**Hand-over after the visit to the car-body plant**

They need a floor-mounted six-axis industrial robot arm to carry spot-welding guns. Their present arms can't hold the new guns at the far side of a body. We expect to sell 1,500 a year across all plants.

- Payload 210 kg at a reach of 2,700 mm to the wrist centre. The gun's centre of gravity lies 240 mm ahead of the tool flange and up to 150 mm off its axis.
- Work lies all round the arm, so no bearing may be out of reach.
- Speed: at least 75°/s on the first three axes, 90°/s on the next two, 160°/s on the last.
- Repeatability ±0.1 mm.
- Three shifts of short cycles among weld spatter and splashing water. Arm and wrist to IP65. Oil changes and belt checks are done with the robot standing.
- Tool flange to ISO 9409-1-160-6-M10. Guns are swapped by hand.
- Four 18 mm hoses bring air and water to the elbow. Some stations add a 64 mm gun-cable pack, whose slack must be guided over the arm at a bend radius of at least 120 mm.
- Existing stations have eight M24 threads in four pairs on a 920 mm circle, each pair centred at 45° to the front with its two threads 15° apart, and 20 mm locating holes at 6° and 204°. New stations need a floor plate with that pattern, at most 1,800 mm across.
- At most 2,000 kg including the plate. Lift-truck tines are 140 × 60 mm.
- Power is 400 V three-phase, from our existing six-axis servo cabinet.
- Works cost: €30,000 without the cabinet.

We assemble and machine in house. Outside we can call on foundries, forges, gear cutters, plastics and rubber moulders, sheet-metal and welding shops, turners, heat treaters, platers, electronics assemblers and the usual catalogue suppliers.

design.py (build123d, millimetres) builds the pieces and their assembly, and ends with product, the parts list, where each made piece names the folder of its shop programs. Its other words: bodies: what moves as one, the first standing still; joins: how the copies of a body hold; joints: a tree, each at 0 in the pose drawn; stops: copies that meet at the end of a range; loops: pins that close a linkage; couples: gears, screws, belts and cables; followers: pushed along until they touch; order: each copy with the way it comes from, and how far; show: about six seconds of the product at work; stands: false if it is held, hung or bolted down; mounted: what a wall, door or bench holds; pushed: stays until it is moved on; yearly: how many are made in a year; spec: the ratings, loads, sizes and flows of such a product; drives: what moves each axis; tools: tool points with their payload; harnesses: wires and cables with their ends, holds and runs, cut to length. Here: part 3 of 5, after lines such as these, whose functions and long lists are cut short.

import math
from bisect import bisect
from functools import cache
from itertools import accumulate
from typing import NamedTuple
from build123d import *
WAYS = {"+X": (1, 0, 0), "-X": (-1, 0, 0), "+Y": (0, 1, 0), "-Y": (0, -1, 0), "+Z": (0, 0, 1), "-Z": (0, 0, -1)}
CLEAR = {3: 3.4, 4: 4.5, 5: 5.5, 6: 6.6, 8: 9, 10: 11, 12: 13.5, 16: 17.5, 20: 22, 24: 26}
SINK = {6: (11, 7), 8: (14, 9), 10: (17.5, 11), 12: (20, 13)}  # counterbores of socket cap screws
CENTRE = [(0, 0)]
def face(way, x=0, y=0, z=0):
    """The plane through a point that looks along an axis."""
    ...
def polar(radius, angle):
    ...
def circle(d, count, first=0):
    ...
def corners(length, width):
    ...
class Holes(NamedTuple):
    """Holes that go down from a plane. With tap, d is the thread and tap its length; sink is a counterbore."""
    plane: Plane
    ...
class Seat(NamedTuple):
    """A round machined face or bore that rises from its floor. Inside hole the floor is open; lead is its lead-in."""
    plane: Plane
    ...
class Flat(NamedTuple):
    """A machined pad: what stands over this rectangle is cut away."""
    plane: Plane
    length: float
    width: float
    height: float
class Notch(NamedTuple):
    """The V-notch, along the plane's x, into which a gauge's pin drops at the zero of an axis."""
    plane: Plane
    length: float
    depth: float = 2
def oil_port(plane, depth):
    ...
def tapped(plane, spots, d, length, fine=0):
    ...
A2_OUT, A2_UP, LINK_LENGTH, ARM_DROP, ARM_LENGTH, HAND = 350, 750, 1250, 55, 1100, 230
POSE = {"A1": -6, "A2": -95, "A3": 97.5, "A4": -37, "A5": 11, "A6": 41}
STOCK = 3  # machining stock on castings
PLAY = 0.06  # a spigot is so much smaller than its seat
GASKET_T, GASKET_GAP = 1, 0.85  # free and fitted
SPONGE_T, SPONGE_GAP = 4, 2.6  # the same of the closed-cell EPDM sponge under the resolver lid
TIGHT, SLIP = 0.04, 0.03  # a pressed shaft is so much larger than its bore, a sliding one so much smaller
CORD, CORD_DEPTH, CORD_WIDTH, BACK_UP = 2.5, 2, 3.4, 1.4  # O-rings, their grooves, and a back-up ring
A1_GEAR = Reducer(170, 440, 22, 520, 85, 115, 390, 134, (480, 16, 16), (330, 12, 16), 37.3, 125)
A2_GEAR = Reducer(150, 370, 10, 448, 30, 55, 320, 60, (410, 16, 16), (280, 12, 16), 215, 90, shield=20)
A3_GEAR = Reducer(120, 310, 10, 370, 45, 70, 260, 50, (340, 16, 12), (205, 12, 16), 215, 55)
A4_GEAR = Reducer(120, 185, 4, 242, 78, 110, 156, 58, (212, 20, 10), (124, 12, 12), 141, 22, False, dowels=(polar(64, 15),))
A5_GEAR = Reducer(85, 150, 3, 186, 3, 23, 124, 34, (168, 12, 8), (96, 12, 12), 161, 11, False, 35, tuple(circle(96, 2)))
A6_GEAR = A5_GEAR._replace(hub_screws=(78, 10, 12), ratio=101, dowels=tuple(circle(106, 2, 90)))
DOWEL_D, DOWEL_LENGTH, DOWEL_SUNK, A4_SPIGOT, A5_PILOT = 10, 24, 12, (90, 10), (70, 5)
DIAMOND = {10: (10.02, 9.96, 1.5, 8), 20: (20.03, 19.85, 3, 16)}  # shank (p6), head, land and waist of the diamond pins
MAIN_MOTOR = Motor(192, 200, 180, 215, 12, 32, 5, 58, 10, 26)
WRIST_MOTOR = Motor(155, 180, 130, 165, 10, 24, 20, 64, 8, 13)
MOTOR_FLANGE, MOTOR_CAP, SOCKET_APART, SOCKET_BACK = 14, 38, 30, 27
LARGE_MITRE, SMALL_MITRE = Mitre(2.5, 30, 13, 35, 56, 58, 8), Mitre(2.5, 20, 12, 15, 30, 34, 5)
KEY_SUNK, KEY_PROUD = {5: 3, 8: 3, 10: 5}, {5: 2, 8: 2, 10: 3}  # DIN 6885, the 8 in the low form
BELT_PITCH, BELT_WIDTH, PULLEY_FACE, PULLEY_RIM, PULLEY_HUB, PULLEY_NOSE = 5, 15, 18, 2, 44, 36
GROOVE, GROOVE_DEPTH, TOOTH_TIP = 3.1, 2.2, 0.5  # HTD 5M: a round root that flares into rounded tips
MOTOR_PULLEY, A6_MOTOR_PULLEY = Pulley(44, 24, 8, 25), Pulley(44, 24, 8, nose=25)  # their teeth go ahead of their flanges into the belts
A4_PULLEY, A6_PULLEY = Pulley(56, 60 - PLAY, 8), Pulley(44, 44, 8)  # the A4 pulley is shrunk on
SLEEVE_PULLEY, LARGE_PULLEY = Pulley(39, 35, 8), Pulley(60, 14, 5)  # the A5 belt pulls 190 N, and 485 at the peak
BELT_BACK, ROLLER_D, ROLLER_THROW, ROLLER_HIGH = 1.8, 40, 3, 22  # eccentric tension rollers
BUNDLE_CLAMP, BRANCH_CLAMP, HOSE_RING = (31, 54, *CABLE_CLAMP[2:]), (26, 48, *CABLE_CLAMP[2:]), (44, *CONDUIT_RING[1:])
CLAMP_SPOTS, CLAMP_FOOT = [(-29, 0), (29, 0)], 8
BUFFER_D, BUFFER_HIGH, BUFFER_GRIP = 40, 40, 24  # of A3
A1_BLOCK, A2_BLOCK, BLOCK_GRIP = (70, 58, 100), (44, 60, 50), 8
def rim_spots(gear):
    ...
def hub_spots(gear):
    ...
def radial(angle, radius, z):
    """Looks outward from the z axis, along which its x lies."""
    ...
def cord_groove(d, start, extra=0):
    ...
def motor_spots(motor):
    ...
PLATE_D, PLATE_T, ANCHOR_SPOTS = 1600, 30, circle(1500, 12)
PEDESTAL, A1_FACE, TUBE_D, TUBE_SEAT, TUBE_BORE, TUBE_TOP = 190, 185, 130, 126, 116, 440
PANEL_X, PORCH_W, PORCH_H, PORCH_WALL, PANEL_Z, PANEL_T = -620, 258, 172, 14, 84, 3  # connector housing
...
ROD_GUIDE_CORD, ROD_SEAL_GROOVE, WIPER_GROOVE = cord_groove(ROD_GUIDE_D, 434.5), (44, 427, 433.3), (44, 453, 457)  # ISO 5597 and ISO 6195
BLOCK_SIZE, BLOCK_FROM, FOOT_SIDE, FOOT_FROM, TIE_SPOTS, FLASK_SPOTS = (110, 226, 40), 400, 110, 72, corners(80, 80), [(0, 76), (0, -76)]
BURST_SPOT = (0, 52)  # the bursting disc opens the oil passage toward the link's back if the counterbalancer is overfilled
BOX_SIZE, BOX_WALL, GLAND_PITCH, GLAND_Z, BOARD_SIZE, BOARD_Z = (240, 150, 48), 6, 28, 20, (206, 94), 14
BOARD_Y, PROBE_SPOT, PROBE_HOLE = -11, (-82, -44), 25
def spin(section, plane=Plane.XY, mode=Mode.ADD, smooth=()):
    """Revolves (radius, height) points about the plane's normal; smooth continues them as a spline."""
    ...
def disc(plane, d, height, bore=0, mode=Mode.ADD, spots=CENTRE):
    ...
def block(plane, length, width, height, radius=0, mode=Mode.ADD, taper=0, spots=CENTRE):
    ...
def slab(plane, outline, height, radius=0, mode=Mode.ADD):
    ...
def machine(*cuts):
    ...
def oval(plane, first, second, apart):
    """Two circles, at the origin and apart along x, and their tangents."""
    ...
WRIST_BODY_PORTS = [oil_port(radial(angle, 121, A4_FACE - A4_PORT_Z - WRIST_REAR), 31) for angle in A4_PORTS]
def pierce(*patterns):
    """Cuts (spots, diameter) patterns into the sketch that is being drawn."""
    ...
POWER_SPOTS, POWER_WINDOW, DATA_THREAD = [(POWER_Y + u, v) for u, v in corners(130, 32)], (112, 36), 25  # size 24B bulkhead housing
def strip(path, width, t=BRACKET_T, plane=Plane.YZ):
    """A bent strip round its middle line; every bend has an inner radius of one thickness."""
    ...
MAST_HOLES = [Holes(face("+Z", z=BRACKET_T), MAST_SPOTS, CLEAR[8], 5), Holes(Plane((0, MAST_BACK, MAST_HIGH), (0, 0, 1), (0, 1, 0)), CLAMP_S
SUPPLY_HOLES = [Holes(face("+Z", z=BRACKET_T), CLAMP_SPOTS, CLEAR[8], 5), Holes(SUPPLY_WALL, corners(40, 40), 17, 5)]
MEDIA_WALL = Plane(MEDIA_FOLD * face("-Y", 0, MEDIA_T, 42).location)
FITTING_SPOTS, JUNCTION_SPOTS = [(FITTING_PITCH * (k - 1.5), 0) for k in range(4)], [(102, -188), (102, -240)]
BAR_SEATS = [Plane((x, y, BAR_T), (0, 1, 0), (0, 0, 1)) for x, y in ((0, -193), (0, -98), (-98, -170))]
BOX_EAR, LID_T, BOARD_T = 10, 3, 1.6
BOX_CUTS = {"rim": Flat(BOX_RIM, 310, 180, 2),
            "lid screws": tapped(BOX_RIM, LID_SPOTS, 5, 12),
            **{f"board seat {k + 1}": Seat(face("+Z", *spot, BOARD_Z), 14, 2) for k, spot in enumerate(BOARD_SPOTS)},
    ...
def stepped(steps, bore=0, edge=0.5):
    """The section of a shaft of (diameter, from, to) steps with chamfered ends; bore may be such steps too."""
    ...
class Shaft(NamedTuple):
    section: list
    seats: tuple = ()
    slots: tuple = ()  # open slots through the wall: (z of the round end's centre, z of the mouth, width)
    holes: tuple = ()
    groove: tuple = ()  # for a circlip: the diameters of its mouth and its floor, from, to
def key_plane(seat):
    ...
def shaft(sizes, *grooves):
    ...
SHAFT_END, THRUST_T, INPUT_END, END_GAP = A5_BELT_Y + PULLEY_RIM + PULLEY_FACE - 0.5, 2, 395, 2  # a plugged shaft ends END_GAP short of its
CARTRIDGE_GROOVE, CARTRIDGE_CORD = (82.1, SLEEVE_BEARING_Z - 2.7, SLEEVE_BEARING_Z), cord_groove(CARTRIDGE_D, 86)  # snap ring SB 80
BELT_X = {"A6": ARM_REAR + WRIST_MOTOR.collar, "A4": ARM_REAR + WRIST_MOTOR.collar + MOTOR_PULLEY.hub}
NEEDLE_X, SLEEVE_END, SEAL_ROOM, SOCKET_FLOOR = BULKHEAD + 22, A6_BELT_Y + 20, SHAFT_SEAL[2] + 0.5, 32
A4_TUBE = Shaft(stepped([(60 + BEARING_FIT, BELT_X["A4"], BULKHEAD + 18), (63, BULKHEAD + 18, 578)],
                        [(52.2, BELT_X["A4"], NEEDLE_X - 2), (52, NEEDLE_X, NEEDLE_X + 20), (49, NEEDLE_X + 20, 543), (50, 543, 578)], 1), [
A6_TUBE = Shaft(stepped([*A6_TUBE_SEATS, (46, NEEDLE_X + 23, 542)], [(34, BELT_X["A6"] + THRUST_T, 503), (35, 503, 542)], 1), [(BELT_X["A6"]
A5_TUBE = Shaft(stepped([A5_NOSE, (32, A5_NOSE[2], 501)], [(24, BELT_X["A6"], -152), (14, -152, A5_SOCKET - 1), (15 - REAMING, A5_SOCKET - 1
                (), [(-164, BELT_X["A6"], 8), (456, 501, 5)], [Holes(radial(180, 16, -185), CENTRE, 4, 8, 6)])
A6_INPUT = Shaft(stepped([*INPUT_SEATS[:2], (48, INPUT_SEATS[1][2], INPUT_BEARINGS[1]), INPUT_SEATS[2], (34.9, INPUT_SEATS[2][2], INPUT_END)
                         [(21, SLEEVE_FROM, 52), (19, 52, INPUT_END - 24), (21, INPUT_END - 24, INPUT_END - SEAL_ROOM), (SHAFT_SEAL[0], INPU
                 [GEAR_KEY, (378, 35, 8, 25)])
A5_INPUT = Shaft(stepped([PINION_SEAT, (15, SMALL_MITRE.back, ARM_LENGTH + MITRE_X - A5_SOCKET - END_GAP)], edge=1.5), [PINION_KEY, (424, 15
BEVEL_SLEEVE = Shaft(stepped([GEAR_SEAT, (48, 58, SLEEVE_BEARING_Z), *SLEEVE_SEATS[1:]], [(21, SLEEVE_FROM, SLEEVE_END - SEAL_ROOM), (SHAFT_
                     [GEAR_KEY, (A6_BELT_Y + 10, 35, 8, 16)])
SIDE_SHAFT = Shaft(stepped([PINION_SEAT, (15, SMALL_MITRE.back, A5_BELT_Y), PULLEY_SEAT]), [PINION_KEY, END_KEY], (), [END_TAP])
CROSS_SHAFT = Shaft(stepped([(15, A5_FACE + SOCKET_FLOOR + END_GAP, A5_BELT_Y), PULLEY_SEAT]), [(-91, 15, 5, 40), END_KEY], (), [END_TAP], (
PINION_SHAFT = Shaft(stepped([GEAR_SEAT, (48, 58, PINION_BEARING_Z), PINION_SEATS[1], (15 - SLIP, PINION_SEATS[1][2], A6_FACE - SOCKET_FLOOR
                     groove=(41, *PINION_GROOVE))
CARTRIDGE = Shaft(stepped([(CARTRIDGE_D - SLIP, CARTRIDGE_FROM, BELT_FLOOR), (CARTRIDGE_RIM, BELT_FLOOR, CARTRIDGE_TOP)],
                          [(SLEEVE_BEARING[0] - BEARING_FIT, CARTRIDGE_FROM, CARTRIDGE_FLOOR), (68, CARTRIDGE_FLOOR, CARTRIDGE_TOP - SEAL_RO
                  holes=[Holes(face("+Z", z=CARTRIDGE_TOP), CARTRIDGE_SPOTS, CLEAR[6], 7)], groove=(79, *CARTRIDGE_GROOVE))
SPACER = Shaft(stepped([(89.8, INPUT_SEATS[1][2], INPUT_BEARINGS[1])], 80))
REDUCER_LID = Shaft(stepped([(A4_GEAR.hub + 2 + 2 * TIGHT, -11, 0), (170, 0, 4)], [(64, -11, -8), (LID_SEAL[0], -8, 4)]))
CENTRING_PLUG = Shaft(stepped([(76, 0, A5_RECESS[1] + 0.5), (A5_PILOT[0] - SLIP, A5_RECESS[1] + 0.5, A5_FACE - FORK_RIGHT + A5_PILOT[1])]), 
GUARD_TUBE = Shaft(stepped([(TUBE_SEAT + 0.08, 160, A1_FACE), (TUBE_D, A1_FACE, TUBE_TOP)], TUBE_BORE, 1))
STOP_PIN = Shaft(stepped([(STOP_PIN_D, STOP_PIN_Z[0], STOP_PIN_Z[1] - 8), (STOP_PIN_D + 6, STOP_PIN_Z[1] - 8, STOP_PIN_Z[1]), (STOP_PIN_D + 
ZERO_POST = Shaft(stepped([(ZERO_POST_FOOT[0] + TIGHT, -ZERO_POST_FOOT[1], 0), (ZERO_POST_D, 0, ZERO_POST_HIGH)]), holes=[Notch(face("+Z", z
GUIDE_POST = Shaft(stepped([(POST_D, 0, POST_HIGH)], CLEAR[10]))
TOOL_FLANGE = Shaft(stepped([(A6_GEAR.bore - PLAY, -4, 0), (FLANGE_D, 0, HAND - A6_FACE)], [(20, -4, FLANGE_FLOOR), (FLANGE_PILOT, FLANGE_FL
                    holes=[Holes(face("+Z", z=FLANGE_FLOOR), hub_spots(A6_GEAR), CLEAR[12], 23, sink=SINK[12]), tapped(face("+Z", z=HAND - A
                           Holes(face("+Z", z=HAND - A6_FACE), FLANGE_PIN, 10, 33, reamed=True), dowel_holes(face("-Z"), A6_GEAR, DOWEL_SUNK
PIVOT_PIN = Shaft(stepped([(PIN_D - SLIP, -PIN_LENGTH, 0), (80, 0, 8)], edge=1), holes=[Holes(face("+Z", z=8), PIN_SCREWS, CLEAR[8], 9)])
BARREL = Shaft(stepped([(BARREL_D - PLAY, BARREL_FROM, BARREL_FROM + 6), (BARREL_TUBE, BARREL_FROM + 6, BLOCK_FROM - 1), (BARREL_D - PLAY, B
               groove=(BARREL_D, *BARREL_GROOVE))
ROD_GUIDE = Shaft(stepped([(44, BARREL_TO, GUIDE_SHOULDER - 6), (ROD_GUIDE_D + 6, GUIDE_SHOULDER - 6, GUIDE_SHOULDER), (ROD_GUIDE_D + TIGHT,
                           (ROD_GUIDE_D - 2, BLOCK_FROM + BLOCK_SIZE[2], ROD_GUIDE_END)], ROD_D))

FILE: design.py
# The piston rod is drawn back from the centre of its eye
ROD_THREAD, SEAL_GROOVE = (30, 2, -ROD_END + 5, -50), (BARREL_BORE - 10, -ROD_REACH - 24, -ROD_REACH - 16)
ROD_LEAD_D, ROD_LEAD_ANGLE = 33.5, 20


def led_in(section):
    """A cone at the rod's shoulder opens the lips of the seals as it goes through them."""
    small, slope = ROD_LEAD_D / 2, math.tan(math.radians(ROD_LEAD_ANGLE))
    return [spot for r, z in section for spot in ([(r, z - (r - small) / slope), (small, z)] if z == -ROD_END and r > small else [(r, z)])]


PISTON_ROD = Shaft(led_in(stepped([(BARREL_BORE - 0.1, -ROD_REACH - PISTON_T, SEAL_GROOVE[1]), SEAL_GROOVE, (BARREL_BORE - 0.1, SEAL_GROOVE[2], -ROD_REACH),
                                   (ROD_D - PLAY, -ROD_REACH, -ROD_END), (27, -ROD_END, ROD_THREAD[2]), (ROD_THREAD[0], *ROD_THREAD[2:])], edge=1.5)))


def make_a4_drive_tube():
    return shaft(A4_TUBE)


def make_a5_drive_tube():
    return shaft(A5_TUBE)


def make_a6_drive_tube():
    return shaft(A6_TUBE)


def make_a5_input_shaft():
    return shaft(A5_INPUT)


def make_a6_input_shaft():
    return shaft(A6_INPUT)


def make_bevel_sleeve():
    return shaft(BEVEL_SLEEVE)


def make_side_shaft():
    return shaft(SIDE_SHAFT)


def make_cross_shaft():
    return shaft(CROSS_SHAFT)


def make_pinion_shaft():
    return shaft(PINION_SHAFT)


def make_bearing_cartridge():
    return shaft(CARTRIDGE, (CARTRIDGE_D, *CARTRIDGE_CORD))


def make_reducer_lid():
    return shaft(REDUCER_LID)


def make_centring_plug():
    return shaft(CENTRING_PLUG)


def make_zero_post():
    return shaft(ZERO_POST)


def make_rod_guide():
    return shaft(ROD_GUIDE, (ROD_GUIDE_D + 1, *ROD_GUIDE_CORD), (ROD_D - 1, *ROD_SEAL_GROOVE), (ROD_D - 1, *WIPER_GROOVE))


def make_bearing_spacer():
    return shaft(SPACER)


def make_guard_tube():
    return shaft(GUARD_TUBE)


def make_stop_pin():
    return shaft(STOP_PIN)


def make_guide_post():
    return shaft(GUIDE_POST)


def make_tool_flange():
    return shaft(TOOL_FLANGE)


def make_pivot_pin():
    return shaft(PIVOT_PIN)


def make_balancer_barrel():
    return shaft(BARREL)


def make_piston_rod():
    return shaft(PISTON_ROD)


# ---- Counterbalancer ends, along z from the pivot

FOOT_CUTS = {"face": Flat(face("+Z", z=BARREL_FROM + 5), 130, 130, STOCK),
             "barrel seat": Seat(face("+Z", z=BARREL_FROM), BARREL_D + 0.1, 5, 0, 0.5),
             "tie bolts": Holes(face("+Z", z=BARREL_FROM + 5), TIE_SPOTS, 12, 37, 32),
             "vent": Holes(face("+Z", z=BARREL_FROM), [(28, 0)], 4, 26),
             "eye": Seat(face("+X", -EYE_W / 2 - 2), EYE_BEARING[0] - TIGHT, EYE_W + 2, 0, 0.5)}
BLOCK_REAR, BLOCK_ENDS = face("-Z", z=BLOCK_FROM), [face(way, 0, side * BLOCK_SIZE[1] / 2, BLOCK_FROM + 19) for way, side in (("+Y", 1), ("-Y", -1))]
HEAD_PORTS = Holes(face("+Z", z=BLOCK_FROM + BLOCK_SIZE[2]), [*FLASK_SPOTS, BURST_SPOT], 10, 20, 11, fine=1)
HOOD_SPOTS, HOOD_T, HOOD_LENGTH = [(-38, 0), (38, 0)], 2, 330
BLOCK_CUTS = {"barrel seat": Seat(face("-Z", z=BARREL_TO), BARREL_D, BARREL_TO - BLOCK_FROM, 0, 1),
              "oil room": Seat(face("-Z", z=GUIDE_SHOULDER), ROD_GUIDE_D + 6.5, GUIDE_SHOULDER - BARREL_TO, 0, 0.5),
              "rod guide": Seat(face("-Z", z=BLOCK_FROM + 41), ROD_GUIDE_D, BLOCK_FROM + 41 - GUIDE_SHOULDER, 0, 0.5),
              "tie bolts": Holes(BLOCK_REAR, TIE_SPOTS, CLEAR[12], 41),
              "accumulator ports": Holes(BLOCK_REAR, FLASK_SPOTS, 16, 22, 14.5, fine=1.5),
              **{f"oil passage {k + 1}": Holes(end, CENTRE, 10, 92, 12, fine=1) for k, end in enumerate(BLOCK_ENDS)},
              "gauge, filling and relief ports": HEAD_PORTS,
              **{f"cover screws {k + 1}": tapped(end, HOOD_SPOTS, 6, 12) for k, end in enumerate(BLOCK_ENDS)}}
HOOD_PATH = [(x, side * (BLOCK_SIZE[1] + HOOD_T) / 2) for x, side in ((55, -1), (-58, -1), (-58, 1), (55, 1))]
HOOD_PLANE = Plane.XY.offset(BLOCK_FROM + BLOCK_SIZE[2] - HOOD_LENGTH / 2)
HOOD_HOLES = [Holes(end.offset(HOOD_T), HOOD_SPOTS, CLEAR[6], 3) for end in BLOCK_ENDS]


@cache
def cast_balancer_foot():
    with BuildPart() as foot:
        top = BARREL_FROM + 5 + STOCK
        block(face("+X", z=(FOOT_FROM + top) / 2), FOOT_SIDE, top - FOOT_FROM, FOOT_SIDE / 2, 4, taper=1.5)
        block(face("+X", z=FOOT_FROM / 2), 70, FOOT_FROM + 8, EYE_W / 2 - 2, taper=2)
        spin([(0, 0), (49, 0), (48, EYE_W / 2), (0, EYE_W / 2)], face("+X"))
        mirror(about=Plane.YZ)
    return foot.part


def make_balancer_foot():
    with BuildPart() as foot:
        add(cast_balancer_foot())
        machine(*FOOT_CUTS.values())
    return foot.part


def make_balancer_head():
    with BuildPart() as head:
        block(face("+Z", z=BLOCK_FROM), *BLOCK_SIZE)
        machine(*BLOCK_CUTS.values())
    return head.part


def make_balancer_cover():
    with BuildPart() as cover:
        strip(HOOD_PATH, HOOD_LENGTH, HOOD_T, HOOD_PLANE)
        machine(*HOOD_HOLES)
    return cover.part


# ---- Gears and pulleys

BACKLASH, PINION_TOP, PINION_BORE = 0.2, A1_MOTOR_Z - MAIN_MOTOR.collar, 32
WHEEL_HOLES = Holes(face("+Z", z=WHEEL_WIDTH), WHEEL_SPOTS, CLEAR[8], WHEEL_WIDTH + 1, sink=SINK[8])


def keyway_to(bore, width):
    return bore / 2 + KEY_PROUD[width] + 0.3


def keyed_bore(bore, width, start, end):
    disc(Plane.XY.offset(start), bore, end - start, mode=Mode.SUBTRACT)
    block(face("+Z", keyway_to(bore, width) / 2, 0, start), keyway_to(bore, width), width, end - start, mode=Mode.SUBTRACT)


def flank(module, teeth, backlash):
    """Radius and half angle of an involute tooth of 20 degrees, from root to tip."""
    pitch = module * teeth / 2
    base, root = pitch * math.cos(math.radians(20)), pitch - 1.25 * module

    def involute(r):
        return math.tan(math.acos(base / r)) - math.acos(base / r)
    low, half = max(base, root), (math.pi * module / 2 - backlash) / (2 * pitch) + involute(pitch)
    points = [(r, math.degrees(half - involute(r))) for r in (low + (pitch + module - low) * share for share in (0, 0.12, 0.35, 0.65, 1))]
    return [(root, points[0][1])] * (root < base) + points


def spur(teeth, start, width):
    side = flank(MODULE, teeth, BACKLASH / 2)
    with BuildSketch(Plane.XY.offset(start)) as wheel:
        with BuildLine():
            for k in range(teeth):
                mid = 360 * k / teeth
                rise, fall = ([polar(r, mid + way * a) for r, a in side] for way in (-1, 1))
                for points in (rise, fall):
                    Spline(*points[-5:])
                    if len(points) > 5:
                        Line(*points[:2])
                Line(rise[-1], fall[-1])
                Line(fall[0], polar(side[0][0], mid + 360 / teeth - side[0][1]))
        make_face()
    return extrude(wheel.sketch, width, dir=(0, 0, 1))


def make_centre_gear():
    with BuildPart() as gear:
        spur(WHEEL_TEETH, 0, WHEEL_WIDTH)
        disc(Plane.XY, WHEEL_BORE, WHEEL_WIDTH, mode=Mode.SUBTRACT)
        machine(WHEEL_HOLES)
    return gear.part


PINION_FACE, PINION_NECK = (WHEEL_Z - 1, WHEEL_Z + WHEEL_WIDTH + 2), 45


def make_a1_pinion():
    with BuildPart() as pinion:
        spur(PINION_TEETH, PINION_FACE[0], PINION_FACE[1] - PINION_FACE[0])
        disc(Plane.XY.offset(PINION_FACE[1]), PINION_NECK, PINION_TOP - PINION_FACE[1])
        disc(Plane.XY.offset(PINION_FACE[0]), CLEAR[10], 60, mode=Mode.SUBTRACT)
        disc(Plane.XY.offset(PINION_FACE[0]), *SINK[10], mode=Mode.SUBTRACT)
        disc(Plane.XY.offset(PINION_TOP), PINION_BORE, -60, mode=Mode.SUBTRACT)
        keyed_bore(PINION_BORE, MAIN_MOTOR.key, PINION_TOP - 50, PINION_TOP)
    return pinion.part


def pulley_d(sizes):
    return round(sizes.teeth * BELT_PITCH / math.pi - 1.14, 2)


def pulley_grooves(sizes):
    return circle(pulley_d(sizes) - 2 * GROOVE_DEPTH + GROOVE, sizes.teeth)


def tooth_tip(sizes):
    """The centre of the rounded tip beside the groove on +x."""
    root, tip, apart = pulley_grooves(sizes)[0][0], pulley_d(sizes) / 2 - TOOTH_TIP, GROOVE / 2 + TOOTH_TIP
    return Vector(polar(tip, math.degrees(math.acos((root ** 2 + tip ** 2 - apart ** 2) / (2 * root * tip)))))


@cache
def pulley(sizes):
    """Hub, flange and teeth, one above another; the flange begins at z = 0."""
    r, step, centre, top = pulley_d(sizes) / 2, 360 / sizes.teeth, tooth_tip(sizes), PULLEY_RIM + PULLEY_FACE
    outward, inward = centre.normalized(), (Vector(pulley_grooves(sizes)[0]) - centre).normalized()
    rise = [centre + way.normalized() * TOOTH_TIP for way in (inward, inward + outward, outward)]
    fall = [Vector(p.X, -p.Y) for p in rise[::-1]]
    arcs = [fall, [fall[2], Vector(r - GROOVE_DEPTH, 0), rise[0]], rise, [rise[2], Vector(polar(r, step / 2)), fall[0].rotate(Axis.Z, step)]]
    outline = Wire([Edge.make_three_point_arc(*(p.rotate(Axis.Z, k * step) for p in arc)) for k in range(sizes.teeth) for arc in arcs])
    with BuildPart() as wheel:
        with BuildSketch(Plane.XY.offset(PULLEY_RIM)):
            add(Face(outline))
        extrude(amount=PULLEY_FACE)
        disc(Plane.XY, round(pulley_d(sizes) + 6), PULLEY_RIM)
        if sizes.hub:
            disc(Plane.XY, PULLEY_HUB, -sizes.hub)
        if sizes.nose:
            disc(Plane.XY.offset(top), PULLEY_NOSE, sizes.nose)
        keyed_bore(sizes.bore, sizes.key, -sizes.hub, top + sizes.nose)
    return wheel.part


def make_motor_pulley():
    return pulley(MOTOR_PULLEY)


def make_a4_pulley():
    return pulley(A4_PULLEY)


def make_a6_pulley():
    return pulley(A6_PULLEY)


def make_sleeve_pulley():
    return pulley(SLEEVE_PULLEY)


def make_a6_motor_pulley():
    return pulley(A6_MOTOR_PULLEY)


def make_large_pulley():
    return pulley(LARGE_PULLEY)


# ---- Bought parts

CAP_HEAD = {3: (5.5, 2.5), 4: (7, 3), 5: (8.5, 4), 6: (10, 5), 8: (13, 6), 10: (16, 8), 12: (18, 10), 16: (24, 14), 20: (30, 17)}


def hexagon(plane, across, height, mode=Mode.ADD):
    with BuildSketch(plane) as sketch:
        RegularPolygon(across / 2, 6, major_radius=False)
    return extrude(sketch.sketch, height, mode=mode)


def sunk_heads(plane, spots, d):
    """The heads of a bought unit's own screws, in their counterbores."""
    head, key_size = CAP_HEAD[d]
    disc(plane, head + 2, -d, head, Mode.SUBTRACT, spots)
    for spot in spots:
        hexagon(Plane(plane.location * Pos(*spot)), key_size, -0.55 * d, Mode.SUBTRACT)


@cache
def ring(d, bore, width):
    with BuildPart() as part:
        disc(Plane.XY, d, width, bore)
    return part.part


def turned(section):
    with BuildPart() as part:
        spin(section)
    return part.part


@cache
def bearing(d, bore, width):
    """The outer ring with its raceway, and the inner ring with its row of balls as one band"""
    mid, ball = (d + bore) / 4, min((d - bore) / 7, 0.3 * width)

    def race(gap):
        land, crown = mid + ball / 2 + gap, mid + ball + gap
        return [(land, width), (land, width / 2 + ball + gap), (crown, width / 2 + ball / 3 + gap), (crown, width / 2 - ball / 3 - gap), (land, width / 2 - ball - gap), (land, 0)]
    return {"outer": turned([(d / 2, 0), (d / 2, width), *race(PLAY / 2)]), "inner": turned([(bore / 2, 0), (bore / 2, width), *race(0)])}


@cache
def screw(standard, d, length):
    with BuildPart() as part:
        across, along = (0.4 * d, 0.8 * d) if standard == "TAPPING" else (0.6, 0.6)
        spin([(0, 0), (d / 2, 0), (d / 2, along - length), (d / 2 - across, -length), (0, -length)])
        if standard == "ISO4762":
            head, key_size = CAP_HEAD[d]
            spin([(0, 0), (head / 2, 0), (head / 2, 0.9 * d), (0.44 * head, d), (0, d)])
            hexagon(Plane.XY.offset(d), key_size, -0.55 * d, Mode.SUBTRACT)
        elif standard == "ISO4017":
            hexagon(Plane.XY, 1.5 * d, 0.625 * d)
        elif standard == "ISO4026":
            hexagon(Plane.XY, d / 2, -0.4 * d, Mode.SUBTRACT)
        elif standard == "TAPPING":
            spin([(0, 0), (0.95 * d, 0), (0.95 * d, 0.48 * d), (0.63 * d, 0.83 * d), (0, 0.83 * d)])
            hexagon(Plane.XY.offset(0.83 * d), 0.7 * d, -0.4 * d, Mode.SUBTRACT)
        elif standard == "ISO7380":
            spin([(0, 0), (0.875 * d, 0), (0.875 * d, 0.08 * d), (0.75 * d, 0.28 * d), (0.36 * d, 0.55 * d), (0, 0.55 * d)])
            hexagon(Plane.XY.offset(0.55 * d), 0.6 * d, -0.35 * d, Mode.SUBTRACT)
    return part.part


@cache
def nut(d, across, height, collar=0):
    with BuildPart() as part:
        hexagon(Plane.XY, across, height)
        if collar:
            spin([(0, height), (0.47 * across, height), (0.4 * across, height + collar), (0, height + collar)])
        disc(Plane.XY, d, height + collar, mode=Mode.SUBTRACT)
    return part.part


@cache
def key(width, length):
    with BuildPart() as part:
        with BuildSketch():
            SlotOverall(length, width)
        extrude(amount=KEY_SUNK[width] + KEY_PROUD[width])
    return part.part


INPUT_D, CENTRE_JOURNAL, ECCENTRIC = 45, 165, 8
A1_DRAIN, A4_CORD = oil_port(radial(90, A1_GEAR.body / 2, 60), 26), cord_groove(A4_SPIGOT[0], -6.5)
# Oil ways, the way of a gauge's pin, and zero notches
CASE_CUTS = {A1_GEAR: [A1_DRAIN], A5_GEAR: [Notch(face("-Z", A5_GAUGE.origin.X, 0, A5_GEAR.start), 10)],
             A4_GEAR: [Holes(radial(-angle, A4_GEAR.body / 2, z), CENTRE, 6, 15) for angle, z in ((A4_GAUGE_ANGLE, A4_GAUGE_Z), *((port, A4_PORT_Z) for port in A4_PORTS))]}
CARRIER_CUTS = {A3_GEAR: [Holes(face("-Z"), [(0, -A3_DRAIN)], 10, 37)], A4_GEAR: [Notch(radial(-A4_GAUGE_ANGLE, A4_GEAR.hub / 2, A4_GAUGE_Z), 4)],
                A5_GEAR: [Seat(face("-Z", z=A5_PILOT[1]), *A5_PILOT, lead=0.5)]}


def reducer_levels(gear):
    """Where the disc room begins and ends, where the carrier ends, and a main bearing's width and depth."""
    low, high, end = (round(share * gear.length) for share in (0.3, 0.62, 0.78))
    return low, high, end, min(end - high, low - gear.start - 4), round(0.275 * (gear.body - gear.hub))


def reducer_posts(gear):
    """Diameter and places of the carrier's posts, and the places of the eccentric shafts."""
    if gear.two_stage:
        span = (gear.hub + gear.bore) / 2
        return 0.2 * gear.hub, circle(span, 3, 60), circle(span, 3)
    return 18, hub_spots(gear) if gear is A4_GEAR else circle(gear.hub - 32, 6), []


@cache
def reducer_case(gear):
    low, high, _, wide, deep = reducer_levels(gear)
    r, outer = gear.hub / 2, (gear.body - PLAY) / 2
    with BuildPart() as case:
        spin([(r + 0.5, gear.start), (outer, gear.start), (outer, gear.length), (r + 1, gear.length), (r + 1, high + wide), (r + deep, high + wide), (r + deep, high),
              (r + 0.5, high), (r + 0.5, low), (r + deep, low), (r + deep, low - wide), (r + 0.5, low - wide)])
        disc(Plane.XY.offset(gear.rim_from), gear.rim, gear.rim_to - gear.rim_from, gear.body - 4)
        if gear.shield:
            disc(Plane.XY.offset(gear.length - 5), gear.body - 4, 4, gear.shield + PLAY)
            disc(Plane.XY.offset(gear.length - 5), 0.2 * gear.hub, 4, mode=Mode.SUBTRACT, spots=circle(0.7 * gear.hub, 6))
        machine(Holes(face("-Z", z=gear.rim_from), rim_spots(gear), CLEAR[gear.rim_screws[2]], gear.rim_to - gear.rim_from + 1, sink=SINK[8] if gear in (A5_GEAR, A6_GEAR) else None),
                *CASE_CUTS.get(gear, ()))
    return case.part


def carrier_holes(gear):
    d = gear.hub_screws[2]
    return Holes(face("-Z"), hub_spots(gear), CLEAR[d], gear.length) if gear is A4_GEAR else tapped(face("-Z"), hub_spots(gear), d, 29 if gear.two_stage else 18)


@cache
def reducer_carrier(gear):
    low, high, end, *_ = reducer_levels(gear)
    post, posts, cranks = reducer_posts(gear)
    with BuildPart() as carrier:
        disc(Plane.XY, gear.hub - PLAY, low, gear.bore)
        disc(Plane.XY.offset(low), post, high - low, spots=posts)
        disc(Plane.XY.offset(high), gear.hub - PLAY, end - high, gear.bore)
        if cranks:
            disc(Plane.XY.offset(low - 2), 0.1 * gear.hub, end, mode=Mode.SUBTRACT, spots=cranks)
        if gear is A1_GEAR:
            disc(Plane.XY.offset(end), CENTRE_JOURNAL - PLAY, 17.9, gear.bore)
        if gear is A4_GEAR:
            (d, high), (floor, start, end) = A4_SPIGOT, A4_CORD
            spin(stepped([(d - SLIP, -high, start), (floor, start, end), (d - SLIP, end, 1)], [(78, -high, 2 - high), (gear.bore, 2 - high, 1)]))
        if gear.dowels:
            disc(Plane.XY, DOWEL_D, DOWEL_SUNK, mode=Mode.SUBTRACT, spots=gear.dowels)
        machine(carrier_holes(gear), *CARRIER_CUTS.get(gear, ()))
    return carrier.part


@cache
def reducer_bearing(gear):
    *_, wide, deep = reducer_levels(gear)
    return ring(gear.hub + 2 * deep, gear.hub, wide)


@cache
def reducer_disc(gear):
    low, high, *_ = reducer_levels(gear)
    post, posts, cranks = reducer_posts(gear)
    lobe = gear.hub / 80
    with BuildPart() as lobed:
        with BuildSketch():
            Circle(gear.hub / 2 - 0.5)
            pierce((circle(gear.hub + 2 * lobe, 29), 5 * lobe), (posts, post + 3), (CENTRE, gear.bore + ECCENTRIC + 1))
            if cranks:
                pierce((cranks, 0.14 * gear.hub))
        extrude(amount=(high - low) / 2 - 0.5)
    return lobed.part


def sun_d(gear):
    return 190 if gear is A1_GEAR else gear.bore - 1


@cache
def reducer_crank(gear):
    low, high, end, *_ = reducer_levels(gear)
    with BuildPart() as crank:
        disc(Plane.XY.offset(low - 2), 0.1 * gear.hub, end - low + 6)
        disc(Plane.XY.offset(low), 0.14 * gear.hub, high - low)
        disc(Plane.XY.offset(end + 4), min((gear.hub + gear.bore) / 2 - sun_d(gear) - 1, (gear.hub - gear.bore) / 2), 14)
    return crank.part


def input_gear(gear, mouth):
    level = reducer_levels(gear)[2] + 11
    way = math.copysign(1, level - mouth)
    with BuildPart() as pinion:
        disc(Plane.XY.offset(mouth), INPUT_D, level - way * 10 - mouth)
        disc(Plane.XY.offset(level - way * 10), sun_d(gear), way * 17)
        if gear.shield:
            disc(Plane.XY.offset(level), gear.shield, gear.length - 1 - level)
            disc(Plane.XY.offset(level), gear.shield + 12, gear.length - 5.1 - level)
        else:
            disc(Plane.XY.offset(level - 7), sun_d(gear), -1)
            disc(Plane.XY.offset(level - 8), gear.bore + 12, -2.9)
        keyed_bore(MAIN_MOTOR.shaft, MAIN_MOTOR.key, *sorted((mouth, mouth + way * 56)))
    return pinion.part


HUB_TAPS = tapped(face("+Z", z=WHEEL_Z - A1_FACE), WHEEL_SPOTS, 8, 17)


def make_a1_input():
    start = reducer_levels(A1_GEAR)[2] + 0.1
    with BuildPart() as hub:
        disc(Plane.XY.offset(start), sun_d(A1_GEAR), WHEEL_Z - A1_FACE - start, TUBE_D + 2)
        disc(HUB_TAPS.plane, WHEEL_BORE - PLAY, 10, TUBE_D + 2)
        disc(Plane.XY.offset(start), sun_d(A1_GEAR) + 16, 3.8)
        disc(Plane.XY.offset(start), CENTRE_JOURNAL, 18, mode=Mode.SUBTRACT)
        machine(HUB_TAPS)
    return hub.part


def eccentric(gear):
    low, high, *_ = reducer_levels(gear)
    disc(Plane.XY.offset(low + 0.1), gear.bore + ECCENTRIC, high - low - 0.2, gear.bore - 2)


def make_a4_input():
    shoulder_z = BORE_SEAL_Z + BORE_SEAL[2] + 1
    with BuildPart() as sleeve:
        spin(stepped([(BORE_SEAL[1], 6, shoulder_z), (A4_GEAR.bore - PLAY, shoulder_z, A4_GEAR.length + 2), (50 - SLIP, A4_GEAR.length + 2, 155)], 38, 1.5))
        eccentric(A4_GEAR)
        add(key(8, 20).moved(key_plane((134, 50, 8, 20)).location))
    return sleeve.part


def make_hand_input():
    with BuildPart() as sleeve:
        disc(Plane.XY.offset(6), A5_GEAR.bore - PLAY, A5_GEAR.length - 6)
        eccentric(A5_GEAR)
        keyed_bore(15, 5, SOCKET_FLOOR, A5_GEAR.length)
    return sleeve.part


def socket_plane(motor, side):
    """The mouth of the power (1) or resolver (-1) socket; the wrist motors' sockets are angled forward."""
    if motor is MAIN_MOTOR:
        return face("+X", motor.side / 2 + 14, side * SOCKET_APART, motor.length - SOCKET_BACK)
    return face("-Z", motor.side / 2 + 18, side * SOCKET_APART, motor.length - SOCKET_BACK - 14)

@cache
def motor_housing(motor):
    half, head, cap = motor.side / 2, CAP_HEAD[motor.screw][0], 0.39 * motor.side
    with BuildPart() as housing:
        block(Plane.XY, motor.side - 8, motor.side - 8, motor.length, 10)
        block(Plane.XY.offset(motor.length), motor.side, motor.side, -44, 10)
        notch = motor.circle / math.sqrt(2) - head - 8 + 60
        block(Plane.XY, 60, 60, motor.length, 10, Mode.SUBTRACT, spots=corners(notch, notch))
        with BuildSketch():
            Rectangle(motor.side, motor.side)
            Circle(motor.circle / 2 + head / 2 + 4, mode=Mode.INTERSECT)
            pierce((motor_spots(motor), CLEAR[motor.screw]))
            if motor is WRIST_MOTOR:
                with Locations(*motor_spots(motor)):
                    SlotCenterToCenter(MOTOR_FLOAT, CLEAR[motor.screw], 90, mode=Mode.SUBTRACT)
        extrude(amount=MOTOR_FLANGE)
        disc(Plane.XY, motor.spigot - PLAY, -4)
        with BuildSketch(Plane.XY.offset(motor.length)) as end:
            Rectangle(2 * cap, 2 * cap)
            chamfer(end.vertices(), 0.55 * cap)
        extrude(amount=MOTOR_CAP, taper=5)
        spin([(0, 0), (23, 0), (23, 9), (20, 12), (0, 12)], Plane.XY.offset(motor.length + MOTOR_CAP))
        sunk_heads(Plane.XY.offset(motor.length + MOTOR_CAP), corners(1.15 * cap, 1.15 * cap), 4)
        for side in (1, -1):
            disc(socket_plane(motor, side), 24, -16 if motor is MAIN_MOTOR else -32)
            disc(face("+X", half - 1, side * SOCKET_APART, motor.length - SOCKET_BACK), 28, 6 if motor is MAIN_MOTOR else 14)
        # Bearing bores, and the rooms of stator, brake and resolver
        r, bore = 0.42 * motor.side, motor.shaft / 2 + 4
        spin([(0, -5), (bore, -5), (bore, 22), (r, 22), (r, motor.length - 52), (bore, motor.length - 52), (bore, motor.length - 38), (0.7 * r, motor.length - 38),
              (0.7 * r, motor.length - 4), (32, motor.length - 4), (32, motor.length + 30), (0, motor.length + 30)], mode=Mode.SUBTRACT)
    return housing.part


def rotor_tap(motor):
    return tapped(face("-Z", z=-motor.reach), CENTRE, motor.key, 22)


@cache
def motor_rotor(motor):
    with BuildPart() as rotor:
        journal = motor.shaft + 8 - PLAY
        spin(stepped([(motor.shaft, -motor.reach, -motor.collar), (journal, -motor.collar, 22.1), (motor.side / 2, 22.1, motor.length - 52.1),
                      (journal, motor.length - 52.1, motor.length - 2), (20, motor.length - 2, motor.length + 26)]))
        add(key(motor.key, 36).moved(key_plane((-motor.collar - 22, motor.shaft, motor.key, 36)).location))
        machine(rotor_tap(motor))
    return rotor.part


def motor_insides(motor):
    """Stator, brake and resolver, each with its place along the motor."""
    return {"stator": (22, ring(0.84 * motor.side, motor.side / 2 + 2, motor.length - 74)),
            "brake": (motor.length - 38, ring(0.588 * motor.side, motor.shaft + 9, 32)),
            "resolver": (motor.length + 4, ring(64, 21, 20))}


@cache
def mitre_gear(sizes):
    """Straight teeth on a cone of 45 degrees, with a gap on +x."""
    r, m = sizes.module * sizes.teeth / 2, sizes.module
    cone, lean = r * math.sqrt(2), math.sqrt(0.5)
    toe = 1 - sizes.width / cone
    tip, foot = (r + m * lean, r - m * lean), (r - 2.2 * m * lean, r + 2.2 * m * lean)
    side = [polar(radius, 180 * lean / sizes.teeth - half) for radius, half in flank(m, sizes.teeth / lean, 0.15)]
    side.append((side[-1][0] + m / 2, side[-1][1] + m / 5))
    outline = [Vector(u * lean, way * v, 2 * r - u * lean) for way in (1, -1) for u, v in side[::way]]
    gap = Solid.make_loft([Wire.make_polygon([p * share for p in outline]) for share in (toe - 0.05, 1.05)], ruled=True)
    with BuildPart() as gear:
        spin([(0, foot[1] * toe), (foot[0] * toe, foot[1] * toe), (tip[0] * toe, tip[1] * toe), tip, foot, (sizes.hub / 2, foot[1]), (sizes.hub / 2, sizes.back), (0, sizes.back)])
        add([gap.rotate(Axis.Z, 360 * k / sizes.teeth) for k in range(sizes.teeth)], mode=Mode.SUBTRACT)
        keyed_bore(sizes.bore, sizes.key, 0, sizes.back)
    return gear.part


def dented(first, second, apart, centre, radius):
    """An oval toward -x whose upper side is pressed in by a roller."""
    far, under = Vector(apart, 0), Vector(polar(1, -math.degrees(math.acos((first - second) / apart))))
    a, b = ((centre - at).normalized().rotate(Axis.Z, way * math.degrees(math.acos((r + radius) / (centre - at).length))) for at, r, way in ((Vector(), first, -1), (far, second, 1)))
    with BuildSketch() as sketch:
        with BuildLine():
            ThreePointArc(under * first, (first, 0), a * first)
            Line(a * first, centre - a * radius)
            ThreePointArc(centre - a * radius, centre - (0, radius), centre - b * radius)
            Line(centre - b * radius, far + b * second)
            ThreePointArc(far + b * second, (apart - second, 0), far + under * second)
            Line(far + under * second, under * first)
        make_face()
    return sketch.sketch


def belt(first, second, apart, roller=None):
    with BuildPart() as band:
        for back, mode in ((BELT_BACK, Mode.ADD), (0.02, Mode.SUBTRACT)):
            sizes = pulley_d(first) / 2 + back, pulley_d(second) / 2 + back, apart
            loop = oval(Plane.XY, *sizes) if roller is None else dented(*sizes, Vector(roller.X, roller.Y), ROLLER_D / 2 + BELT_BACK - back + 0.02)
            extrude(loop, BELT_WIDTH, dir=(0, 0, 1), mode=mode)
    return band.part


def make_roller_hub():
    """Turned about its screw by the hexagon, it sets the belt's tension."""
    with BuildPart() as hub:
        axis = face("+Z", ROLLER_THROW)
        add(bearing(ROLLER_D, 17, 17)["inner"].moved(axis.offset(0.5).location))
        disc(axis, 22, ROLLER_HIGH - 4)
        hexagon(Plane.XY.offset(ROLLER_HIGH - 4), 15, 4)
        disc(Plane.XY, 8.4, ROLLER_HIGH, mode=Mode.SUBTRACT)
    return hub.part


@cache
def circlip(d, bore, thickness):
    with BuildPart() as clip:
        disc(Plane.XY, d, thickness, bore)
        block(face("+Z", d / 2), d, bore / 6, thickness, mode=Mode.SUBTRACT)
    return clip.part


@cache
def o_ring(bore):
    with BuildPart() as seal:
        Torus((bore + CORD) / 2, CORD / 2)
    return seal.part


@cache
def conduit_clamp(sizes):
    """A hinged two-part holder on its foot; the conduit runs along x."""
    bore, d, width, high = sizes
    with BuildPart() as clamp:
        disc(face("+X", -width / 2, 0, high), d, width)
        fillet(clamp.edges().filter_by(GeomType.CIRCLE), 12 if d == HOSE_RING[1] else 4)
        if d != HOSE_RING[1]:
            block(face("+X", 4 - width / 2, 0, high), d + 20, 22, width - 8, 5)
        block(Plane.XY, 78, 28, CLAMP_FOOT, 8)
        block(Plane.XY, width - 10, 24, high)
        disc(Plane.XY, CLEAR[8], CLAMP_FOOT, mode=Mode.SUBTRACT, spots=CLAMP_SPOTS)
        spin([(0, -width), (bore / 2 + 2, -width), (bore / 2 + 2, -width / 2), (bore / 2, 3 - width / 2), (bore / 2, width / 2 - 3), (bore / 2 + 2, width / 2), (bore / 2 + 2, width), (0, width)],
             face("+X", z=high), Mode.SUBTRACT)
    return clamp.part


def make_diamond_pin(d, length, sunk):
    """A pin that only clocks: its head is relieved along x, toward the spigot or round pin that centres the part."""
    shank, head, land, waist = DIAMOND[d]
    half = [(land / 2, -d / 2), (waist / 2, 0), (land / 2, d / 2)]
    with BuildPart() as pin:
        slab(Plane.XY, half + [(-x, -y) for x, y in half], length - sunk)
        disc(Plane.XY, head, length, mode=Mode.INTERSECT)
        disc(Plane.XY, shank, -sunk)
    return pin.part


def make_buffer():
    return turned([(8.5, 0), (BUFFER_D / 2, 0), (BUFFER_D / 2, BUFFER_HIGH - 3), (BUFFER_D / 2 - 3, BUFFER_HIGH), (13, BUFFER_HIGH), (13, BUFFER_GRIP), (8.5, BUFFER_GRIP)])


def make_wrist_buffer():
    return turned([(0, -6), (3, -6), (3, 0), (10, 0), (10, 7), (9, 8), (0, 8)])


def make_filling_coupling():
    with BuildPart() as coupling:
        spin([(0, -8.5), (5, -8.5), (5, 0), (7, 0), (7, 14), (10, 14), (10, 36), (0, 36)])
        hexagon(Plane.XY, 17, 8)
    return coupling.part


@cache
def gauge_cartridge(reach):
    with BuildPart() as gauge:
        spin([(0, -reach), (2, 3 - reach), (2, -10), (6, -10), (6, 0), (10, 0), (10, 20), (8, 22), (0, 22)])
        hexagon(Plane.XY, 22, 9)
    return gauge.part


@cache
def buffer_block(sizes):
    with BuildPart() as buffer:
        block(Plane.XY, *sizes, 5)
        machine(Holes(face("+Z", z=sizes[2]), CENTRE, CLEAR[8], sizes[2], sink=(18, sizes[2] - BLOCK_GRIP)))
    return buffer.part


def make_taper_plug():
    with BuildPart() as plug:
        spin([(0, -10), (7.4, -10), (8, -9.4), (8, 0), (0, 0)])
        hexagon(Plane.XY, 8, -5, Mode.SUBTRACT)
    return plug.part


def make_probe_cap():
    """The zeroing probe is plugged into the board through the hole that this shuts."""
    r = PROBE_HOLE / 2
    return turned([(0, -2), (r - 1, -2), (r + 0.6, 0), (r, 0), (r, LID_T), (r + 3, LID_T), (r + 2, LID_T + 2), (0, LID_T + 2)])


def make_thread_cap():
    return turned([(0, -9), (6, -9), (6, 0), (10, 0), (9, 1.5), (0, 2.5)])


def make_oil_plug():
    with BuildPart() as plug:
        spin([(0, -12), (8, -12), (8, 0), (10.5, 0), (10.5, 3), (0, 3)])
        hexagon(Plane.XY.offset(3), 8, -7, Mode.SUBTRACT)
    return plug.part


def make_fitting():
    with BuildPart() as fitting:
        spin([(0, -34), (8, -34), (8, 0), (10, 0), (10, 42), (0, 42)])
        for start, high in ((0, 9), (15, 16)):
            hexagon(Plane.XY.offset(start), 27, high)
        disc(Plane.XY.offset(-34), 8, 76, mode=Mode.SUBTRACT)  # DIN 2353, 10L
    return fitting.part


def make_gland():
    with BuildPart() as gland:
        spin([(0, -8), (8, -8), (8, 0), (7.6, 0), (7.6, 5.5), (10.6, 5.5), (10.6, 19), (7.6, 25), (0, 25)])
        hexagon(Plane.XY, 19, 3.5)
        disc(Plane.XY.offset(-8), 7.2, 33, mode=Mode.SUBTRACT)
    return gland.part


POWER_TAPS, JUNCTION_TAPS = tapped(face("-Z"), POWER_SPOTS, 4, 9), tapped(face("-Z"), [(x, -y) for x, y in JUNCTION_SPOTS], 6, 11)


def make_power_socket():
    with BuildPart() as socket:
        block(face("+Z", POWER_Y), 140, 43, 28, 4)
        block(face("+Z", POWER_Y), POWER_WINDOW[0] - 2, POWER_WINDOW[1] - 2, -16, 3)
        block(face("+Z", POWER_Y, 0, 28), *POWER_WINDOW, -14, 3, Mode.SUBTRACT)
        block(face("+Z", POWER_Y, 0, 14), 14, 30, 10, 1, spots=[(17 * (k - 2.5), 0) for k in range(6)])
        machine(POWER_TAPS)
    return socket.part


def make_data_socket():
    return turned([(0, -14), (DATA_THREAD / 2, -14), (DATA_THREAD / 2, 0), (16, 0), (16, 4), (11.5, 4), (11.5, 22), (9.5, 22), (9.5, 10), (0, 10)])


def make_junction_box():
    middle = face("+Z", *((a + b) / 2 for a, b in zip(*JUNCTION_SPOTS)))
    with BuildPart() as box:
        block(middle, 56, 78, 26, 6)
        fillet(box.edges().group_by(Axis.Z)[-1], 3)
        sunk_heads(middle.offset(26), corners(40, 62), 3)
        machine(JUNCTION_TAPS)
    return box.part


def make_buckle():
    jaw = LUG_SIZE[2] + 0.2
    half = [(2, jaw + 1.5), (5, jaw), (8, jaw + 1.5), (13, jaw + 1.5), (18, 9)]
    with BuildPart() as buckle:
        strip(half + [(y, -z) for y, z in half[::-1]], 18, 0.8)
    return buckle.part


def make_rod_end():
    with BuildPart() as eye:
        disc(face("+X", -EYE_W / 2), 92, EYE_W)
        spin([(0, -ROD_END), (25, -ROD_END), (25, -50), (EYE_W / 2 - 1, -38), (0, -38)])
        disc(face("+X", -EYE_W), EYE_BEARING[0] - TIGHT, 2 * EYE_W, mode=Mode.SUBTRACT)
        disc(Plane.XY.offset(-ROD_END), ROD_THREAD[0], 40, mode=Mode.SUBTRACT)
    return eye.part


def make_bellows():
    """Its cuffs grip the rod guide and the rod; the ten folds open to 400, of which the stroke takes 246."""
    cuff, rod, start = ROD_GUIDE_D / 2 - 1, ROD_D / 2, ROD_GUIDE_END - BLOCK_FROM - BLOCK_SIZE[2] + 2
    folds = [(24 if k % 2 else 44, start + 2 + 2.3 * k) for k in range(20)]
    outside = [(cuff, 0), (cuff + 3, 0), (cuff + 3, start), *folds, (rod + 3, 70), (rod + 3, 76), (rod, 76)]
    return turned([*outside, (rod, 69), *((r - 5, z) for r, z in folds[::-1]), (cuff, start + 0.5)])


def make_pressure_gauge():
    with BuildPart() as gauge:
        spin([(0, -8.5), (5, -8.5), (5, 8), (20, 8), (20, 28), (18, 28), (18, 26), (0, 26)])
        hexagon(Plane.XY, 14, 8)
    return gauge.part


def make_bursting_disc():
    """A hollow screw plug, shut by its foil."""
    with BuildPart() as plug:
        spin([(2.5, -8.5), (5, -8.5), (5, 0), (2.5, 0)])
        hexagon(Plane.XY, 14, 10)
        disc(Plane.XY.offset(1), 5, 9, mode=Mode.SUBTRACT)
    return plug.part


def make_accumulator():
    return turned([(0, -290), (20, -287), (32, -278), (36, -266), (36, -26), (30, -14), (14, -8), (14, 0), (8, 0), (8, 12), (4, 12), (4, -16), (31, -26), (31, -268), (0, -283)])


CHANGER_HOLES = Holes(face("+Z", z=CHANGER_T), FLANGE_SPOTS, CLEAR[10], CHANGER_T + 1, sink=SINK[10])


def make_tool_changer():
    with BuildPart() as changer:
        slab(Plane.XY, [(84, -94), (84, 94), (-36, 94), (-86, 56), (-86, -56), (-36, -94)], CHANGER_T, 8)
        disc(Plane.XY, FLANGE_PILOT - PLAY, -6)
        slab(face("-Y", y=90), [(82, 40), (82, 59), (76, 59), (79, 45), (79, 40)], 180)
        slab(face("-Y", y=60), [(-84, 14), (-112, 14), (-116, 22), (-116, 62), (-92, 62), (-97, 45), (-84, 45)], 120)
        block(face("+Z", -96, 0, 36), 26, 34, 30, 3, Mode.SUBTRACT)
        block(face("+Z", -84, 0, 30), 40, 20, 26, 3)
        disc(face("+X", 62, 0, 48), 14, 30)
        spin([(0, -7), (43, -7), (43, 28), (54, 30), (58, 42), (61, CHANGER_T + 0.1), (0, CHANGER_T + 0.1)], mode=Mode.SUBTRACT)
        machine(CHANGER_HOLES._replace(plane=CHANGER_HOLES.plane.offset(20), depth=70, sink=(SINK[10][0], SINK[10][1] + 20)), Holes(face("-Z"), FLANGE_PIN, 10, 12))
    return changer.part



BASE = Pos(0, 0, PLATE_T) * Rot(0, 0, -90 - POSE["A1"])
PLATE = BASE * Pos(0, 0, -PLATE_T)
COLUMN = BASE * Rot(0, 0, POSE["A1"])
LINK = COLUMN * Pos(A2_OUT, 0, A2_UP) * Rot(0, POSE["A2"] + 90, 0)
ARM = LINK * Pos(0, 0, LINK_LENGTH) * Rot(0, POSE["A3"] - 90, 0)
WRIST = ARM * Pos(ARM_LENGTH, 0, -ARM_DROP)
FORK = WRIST * Rot(POSE["A4"], 0, 0)
SWING = FORK * Rot(0, POSE["A5"], 0)
FLANGE = SWING * Rot(POSE["A6"], 0, 0)


def on(frame, plane, rise=0, turn=0):
    return frame * plane.offset(rise).location * Rot(0, 0, turn)


def over(frame, holes, rise=0):
    """A place over each hole of a pattern."""
    return [on(frame, holes.plane, rise) * Pos(*spot) for spot in holes.spots]


def up(z):
    return Pos(0, 0, z)


FLIP = Rot(180, 0, 0)
PANEL = on(BASE, PANEL_FACE)
BOX = on(COLUMN, BOX_FACE) * Plane((0, -BOX_SIZE[2] / 2, BOX_SIZE[1] / 2), (-1, 0, 0), (0, 1, 0)).location
BOARD = BOX * up(BOARD_Z)
MAST, SUPPLY = on(COLUMN, MAST_FACE), on(COLUMN, SUPPLY_FACE)
MEDIA, BAR, GUIDE_PLATE = on(ARM, MEDIA_FACE), on(ARM, BAR_FACE), on(ARM, GUIDE_FACE, POST_HIGH)
GUIDE = GUIDE_PLATE * up(GUIDE_PLATE_T + GUIDE_RISE)
TOOL, CHANGER, HOLDER = on(FLANGE, face("+X", A6_FACE)), on(FLANGE, face("+X", HAND)), on(FLANGE, face("+X", HOLDER_X))
POCKET_PLATES = [COLUMN * Plane((POCKET_PAD_X, side * POCKET_PAD, POCKET_PAD_Z), (-side, 0, 0), (0, side, 0)).location for side in (1, -1)]
SPAN = (COLUMN.inverse() * LINK * Pos(-CRANK, BALANCER_Y, 0)).position - Vector(PIVOT_X, BALANCER_Y, PIVOT_Z)
BALANCER = COLUMN * Plane((PIVOT_X, BALANCER_Y, PIVOT_Z), (0, 1, 0), SPAN).location
ROD = BALANCER * up(SPAN.length)
PINS = [on(COLUMN, COLUMN_CUTS["cheek"].plane), on(LINK, LINK_CUTS["cheek"].plane)]
CARRIERS = {"A1": BASE * up(A1_FACE), "A2": on(COLUMN, shoulder("-Y", A2_FACE)), "A3": on(LINK, face("+Y", 0, A3_FACE, LINK_LENGTH)),
            "A4": on(FORK, face("-X", A4_FACE)), "A5": on(FORK, face("+Y", y=A5_FACE)), "A6": on(FLANGE, face("-X", A6_FACE))}
CASES = {"A1": COLUMN * up(A1_FACE), "A2": on(LINK, face("-Y", y=A2_FACE)), "A3": on(ARM, face("+Y", y=A3_FACE)),
         "A4": on(WRIST, face("-X", A4_FACE)), "A5": on(SWING, face("+Y", y=A5_FACE)), "A6": on(SWING, face("-X", A6_FACE))}
MAIN_MOTORS = [on(COLUMN, face("+Z", A1_MOTOR_X, 0, A1_MOTOR_Z), turn=180), on(COLUMN, shoulder("+Y", A2_MOTOR_Y), turn=90), on(ARM, face("+Y", y=A3_MOTOR_Y), turn=90)]
HAND_MOTORS = [on(ARM, along_arm("-X", ARM_REAR, z)) for z in WRIST_MOTORS.values()]
HAND_ROTORS = [HAND_MOTORS[0], HAND_MOTORS[1] * Rot(0, 0, -POSE["A4"]), HAND_MOTORS[2]]
PINION = COLUMN * Pos(A1_MOTOR_X, 0, 0)
MAIN_ROTORS = [PINION * up(A1_MOTOR_Z), on(COLUMN, shoulder("+Y", A2_MOTOR_Y)), on(ARM, face("+Y", y=A3_MOTOR_Y))]
TUBES = on(ARM, along_arm("+X", 0))
INNER_TUBES = TUBES * Rot(0, 0, POSE["A4"])
BELT_HIGH = PULLEY_RIM + PULLEY_FACE
MOTOR_PULLEYS = {axis: on(ARM, along_arm("+X", x, WRIST_MOTORS[axis])) for axis, x in BELT_X.items()}
# The mitre gears on the cross axes are turned by half a tooth
INPUTS, A6_PINION = on(FORK, face("-X", MITRE_X)), on(SWING, face("+X"))
CARTRIDGES = [on(FORK, face("+Y", x)) for x in (MITRE_X, 0)]
SLEEVES = [place * Rot(0, 0, 180 / LARGE_MITRE.teeth) for place in (CARTRIDGES[0], on(SWING, face("+Y")))]
SIDE, CROSS = CARTRIDGES[0] * Rot(0, 0, 180 / SMALL_MITRE.teeth), CARTRIDGES[1]
ROLLER_SEATS, COVER = over(FORK, ROLLER_TAPS), FORK * Pos(0, GASKET_GAP)
ROLLER_HUBS = [ROLLER_SEATS[0] * Rot(0, 0, 180), ROLLER_SEATS[1] * up(A5_BELT_Y - A6_BELT_Y) * Rot(0, 0, 25)]
ROLLERS = [place * Pos(ROLLER_THROW, 0, 0.5) for place in ROLLER_HUBS]
BUNDLE_CLAMPS, BRANCH_CLAMPS = [on(BASE, BASE_CLAMP), on(MAST, MAST_HOLES[1].plane)], [on(ARM, REAR_CLAMP)]
CABLE_CLAMPS = [on(COLUMN, NECK_CLAMP), on(LINK, EXIT_CLAMP), on(BAR, BAR_SEATS[2])]
DRESS_CLAMPS = [on(COLUMN, plane) for plane in TABLE_CLAMPS[::-1]] + [on(LINK, plane) for plane in LINK_CLAMPS]
HOSE_RINGS = [on(BAR, seat) for seat in BAR_SEATS[:2]]
FITTINGS = over(SUPPLY, SUPPLY_HOLES[1]) + [on(MEDIA, MEDIA_WALL) * Pos(*spot) for spot in FITTING_SPOTS]
A1_BLOCKS, A2_BLOCKS, BUFFERS = [on(BASE, seat) for seat in A1_BUFFERS], [on(COLUMN, seat) for seat in A2_BUFFERS], over(ARM, ARM_CUTS["buffers"])
HATCHES, WRIST_BODY, A5_BELT = [on(ARM, plane) for plane in BELT_WINDOWS], on(WRIST, face("+X", WRIST_REAR)), CROSS * up(A5_BELT_Y + 2.5 + BELT_WIDTH) * FLIP
# Each gauge's pin meets its notch with A2 at -90, A3 at 90 and the other axes at 0
GAUGES, LONG_GAUGES = [on(COLUMN, A1_GAUGE), on(COLUMN, A2_GAUGE), on(ARM, A3_GAUGE), on(FORK, A5_GAUGE)], [on(WRIST, A4_GAUGE), on(SWING, A6_GAUGE)]
PLUGS = [*(on(LINK, plane) for plane in A3_PLUGS), on(COVER, COVER_PLUG)]  # the one in the side cover shuts a peephole; the belts run dry
# Reducers and mitre gears run in gear oil CLP 150, filled after a leak test
TAPER_PLUGS = [on(frame, plane, -0.5) for frame, planes in ((COLUMN, [A1_PLUG]), (CASES["A1"], [A1_DRAIN.plane]), (LINK, A2_PLUGS), (WRIST_BODY, [port.plane for port in WRIST_BODY_PORTS]),
                                                            (FORK, FORK_PLUGS), (SWING, SWING_PLUGS)) for plane in planes]
DOWELS = [on(CARRIERS[axis], Plane(spot, spot, WAYS["+Z"])) for axis, gear in (("A4", A4_GEAR), ("A5", A5_GEAR), ("A6", A6_GEAR)) for spot in gear.dowels]
HOLLOW_ENDS = [(INPUTS, INPUT_END), (SLEEVES[0], SLEEVE_END), (SLEEVES[1], SLEEVE_END)]


def feet(clamps, rise=CLAMP_FOOT):
    return [clamp * Pos(*spot, rise) for clamp in clamps for spot in CLAMP_SPOTS]


# Fasteners: standard, thread, length, body, places. Class 12.9 at reducers and stops, otherwise 10.9; all go in with threadlocker, which also seals through holes.
CAP, BUTTON = "ISO4762", "ISO7380"
SCREWS = {
    "Base bolt": ("ISO4017", 24, 65, "base", over(BASE, BASE_CUTS["bolts"], 4)),
    "Earth screw": (CAP, 8, 12, "base", [on(BASE, EARTH_FACE, 1.6)]),
    "Skirt screw": (BUTTON, 6, 16, "base", [on(BASE, skirt_plane(angle, 1.6)) for angle in SKIRT_ANGLES]),
    "Panel screw": (CAP, 6, 12, "base", over(BASE, BASE_CUTS["panel screws"], PANEL_T)),
    "Socket screw": (CAP, 4, 10, "base", over(PANEL, POWER_TAPS)),
    "Base clamp screw": (CAP, 8, 20, "base", feet(BUNDLE_CLAMPS[:1])),
    "A1 buffer screw": (CAP, 8, 20, "base", [place * up(BLOCK_GRIP) for place in A1_BLOCKS]),
    "A1 carrier screw": (CAP, 16, 50, "base", over(CARRIERS["A1"], carrier_holes(A1_GEAR), 25)),
    "A1 case screw": (CAP, 16, 55, "column", over(COLUMN, COLUMN_CUTS["A1 screws"], 30)),
    "Centre gear screw": (CAP, 8, 30, "A1 centre", over(COLUMN * up(WHEEL_Z), WHEEL_HOLES, -SINK[8][1])),
    "Pinion screw": (CAP, 10, 55, "A1 rotor", [PINION * up(PINION_FACE[0] + SINK[10][1]) * FLIP]),
    "A1 motor screw": (CAP, 12, 35, "column", over(COLUMN, COLUMN_CUTS["A1 motor screws"], MOTOR_FLANGE)),
    "A2 motor screw": (CAP, 12, 35, "column", over(COLUMN, COLUMN_CUTS["A2 motor screws"], MOTOR_FLANGE)),
    "A2 carrier screw": (CAP, 16, 65, "column", over(CARRIERS["A2"], carrier_holes(A2_GEAR), A2_MOTOR_Y - A2_FACE)),
    "A2 buffer screw": (CAP, 8, 20, "column", [place * up(BLOCK_GRIP) for place in A2_BLOCKS]),
    "Band screw": (BUTTON, 6, 12, "column", [on(COLUMN, band_plane(angle, BAND_T)) for angle in BAND_SCREWS]),

    "Gauge holder screw": (CAP, 6, 40, "column", over(COLUMN, GAUGE_TAPS, GAUGE_HOLDER[0])),
    "Pocket screw": (CAP, 16, 40, "column", [place * Pos(*spot, POCKET_PLATE_T) for place in POCKET_PLATES for spot in POCKET_SPOTS]),
    "Pivot screw": (CAP, 8, 20, "column", over(PINS[0], PIVOT_PIN.holes[0])),
    "Bracket screw": (CAP, 8, 16, "column", over(MAST, MAST_HOLES[0]) + over(SUPPLY, SUPPLY_HOLES[0])),
    "Mast clamp screw": (CAP, 8, 25, "column", feet(BUNDLE_CLAMPS[1:])),
    "Column clamp screw": (CAP, 8, 20, "column", feet(CABLE_CLAMPS[:1] + DRESS_CLAMPS[:2])),
    "Box screw": (CAP, 8, 20, "column", over(COLUMN, COLUMN_CUTS["box screws"], BOX_EAR)),
    "Board screw": (CAP, 3, 8, "column", over(BOX, BOX_CUTS["board screws"], BOARD_T)),
    "Lid screw": (CAP, 5, 16, "column", over(BOX, BOX_CUTS["lid screws"], LID_T + SPONGE_GAP)),
    "A2 case screw": (CAP, 16, 50, "link", over(LINK, LINK_CUTS["A2 screws"], 25)),
    "A3 carrier screw": (CAP, 16, 60, "link", over(CARRIERS["A3"], carrier_holes(A3_GEAR), A3_FACE - ELBOW_WEB)),
    "Crank screw": (CAP, 8, 20, "link", over(PINS[1], PIVOT_PIN.holes[0])),
    "Link clamp screw": (CAP, 8, 20, "link", feet(CABLE_CLAMPS[1:2] + DRESS_CLAMPS[2:])),
    "Tie rod": ("ROD", 12, 380, "balancer", [BALANCER * Pos(*spot, BLOCK_FROM + BLOCK_SIZE[2] + 14) for spot in TIE_SPOTS]),
    "Passage plug": ("ISO4026", 10, 8, "balancer", [on(BALANCER, end, -0.5) for end in BLOCK_ENDS]),
    "Balancer cover screw": (BUTTON, 6, 12, "balancer", over(BALANCER, HOOD_HOLES[0]) + over(BALANCER, HOOD_HOLES[1])),
    "A3 case screw": (CAP, 12, 50, "arm", over(ARM, ARM_CUTS["A3 screws"], 25)),
    "A3 motor screw": (CAP, 12, 35, "arm", over(ARM, ARM_CUTS["A3 motor screws"], MOTOR_FLANGE)),
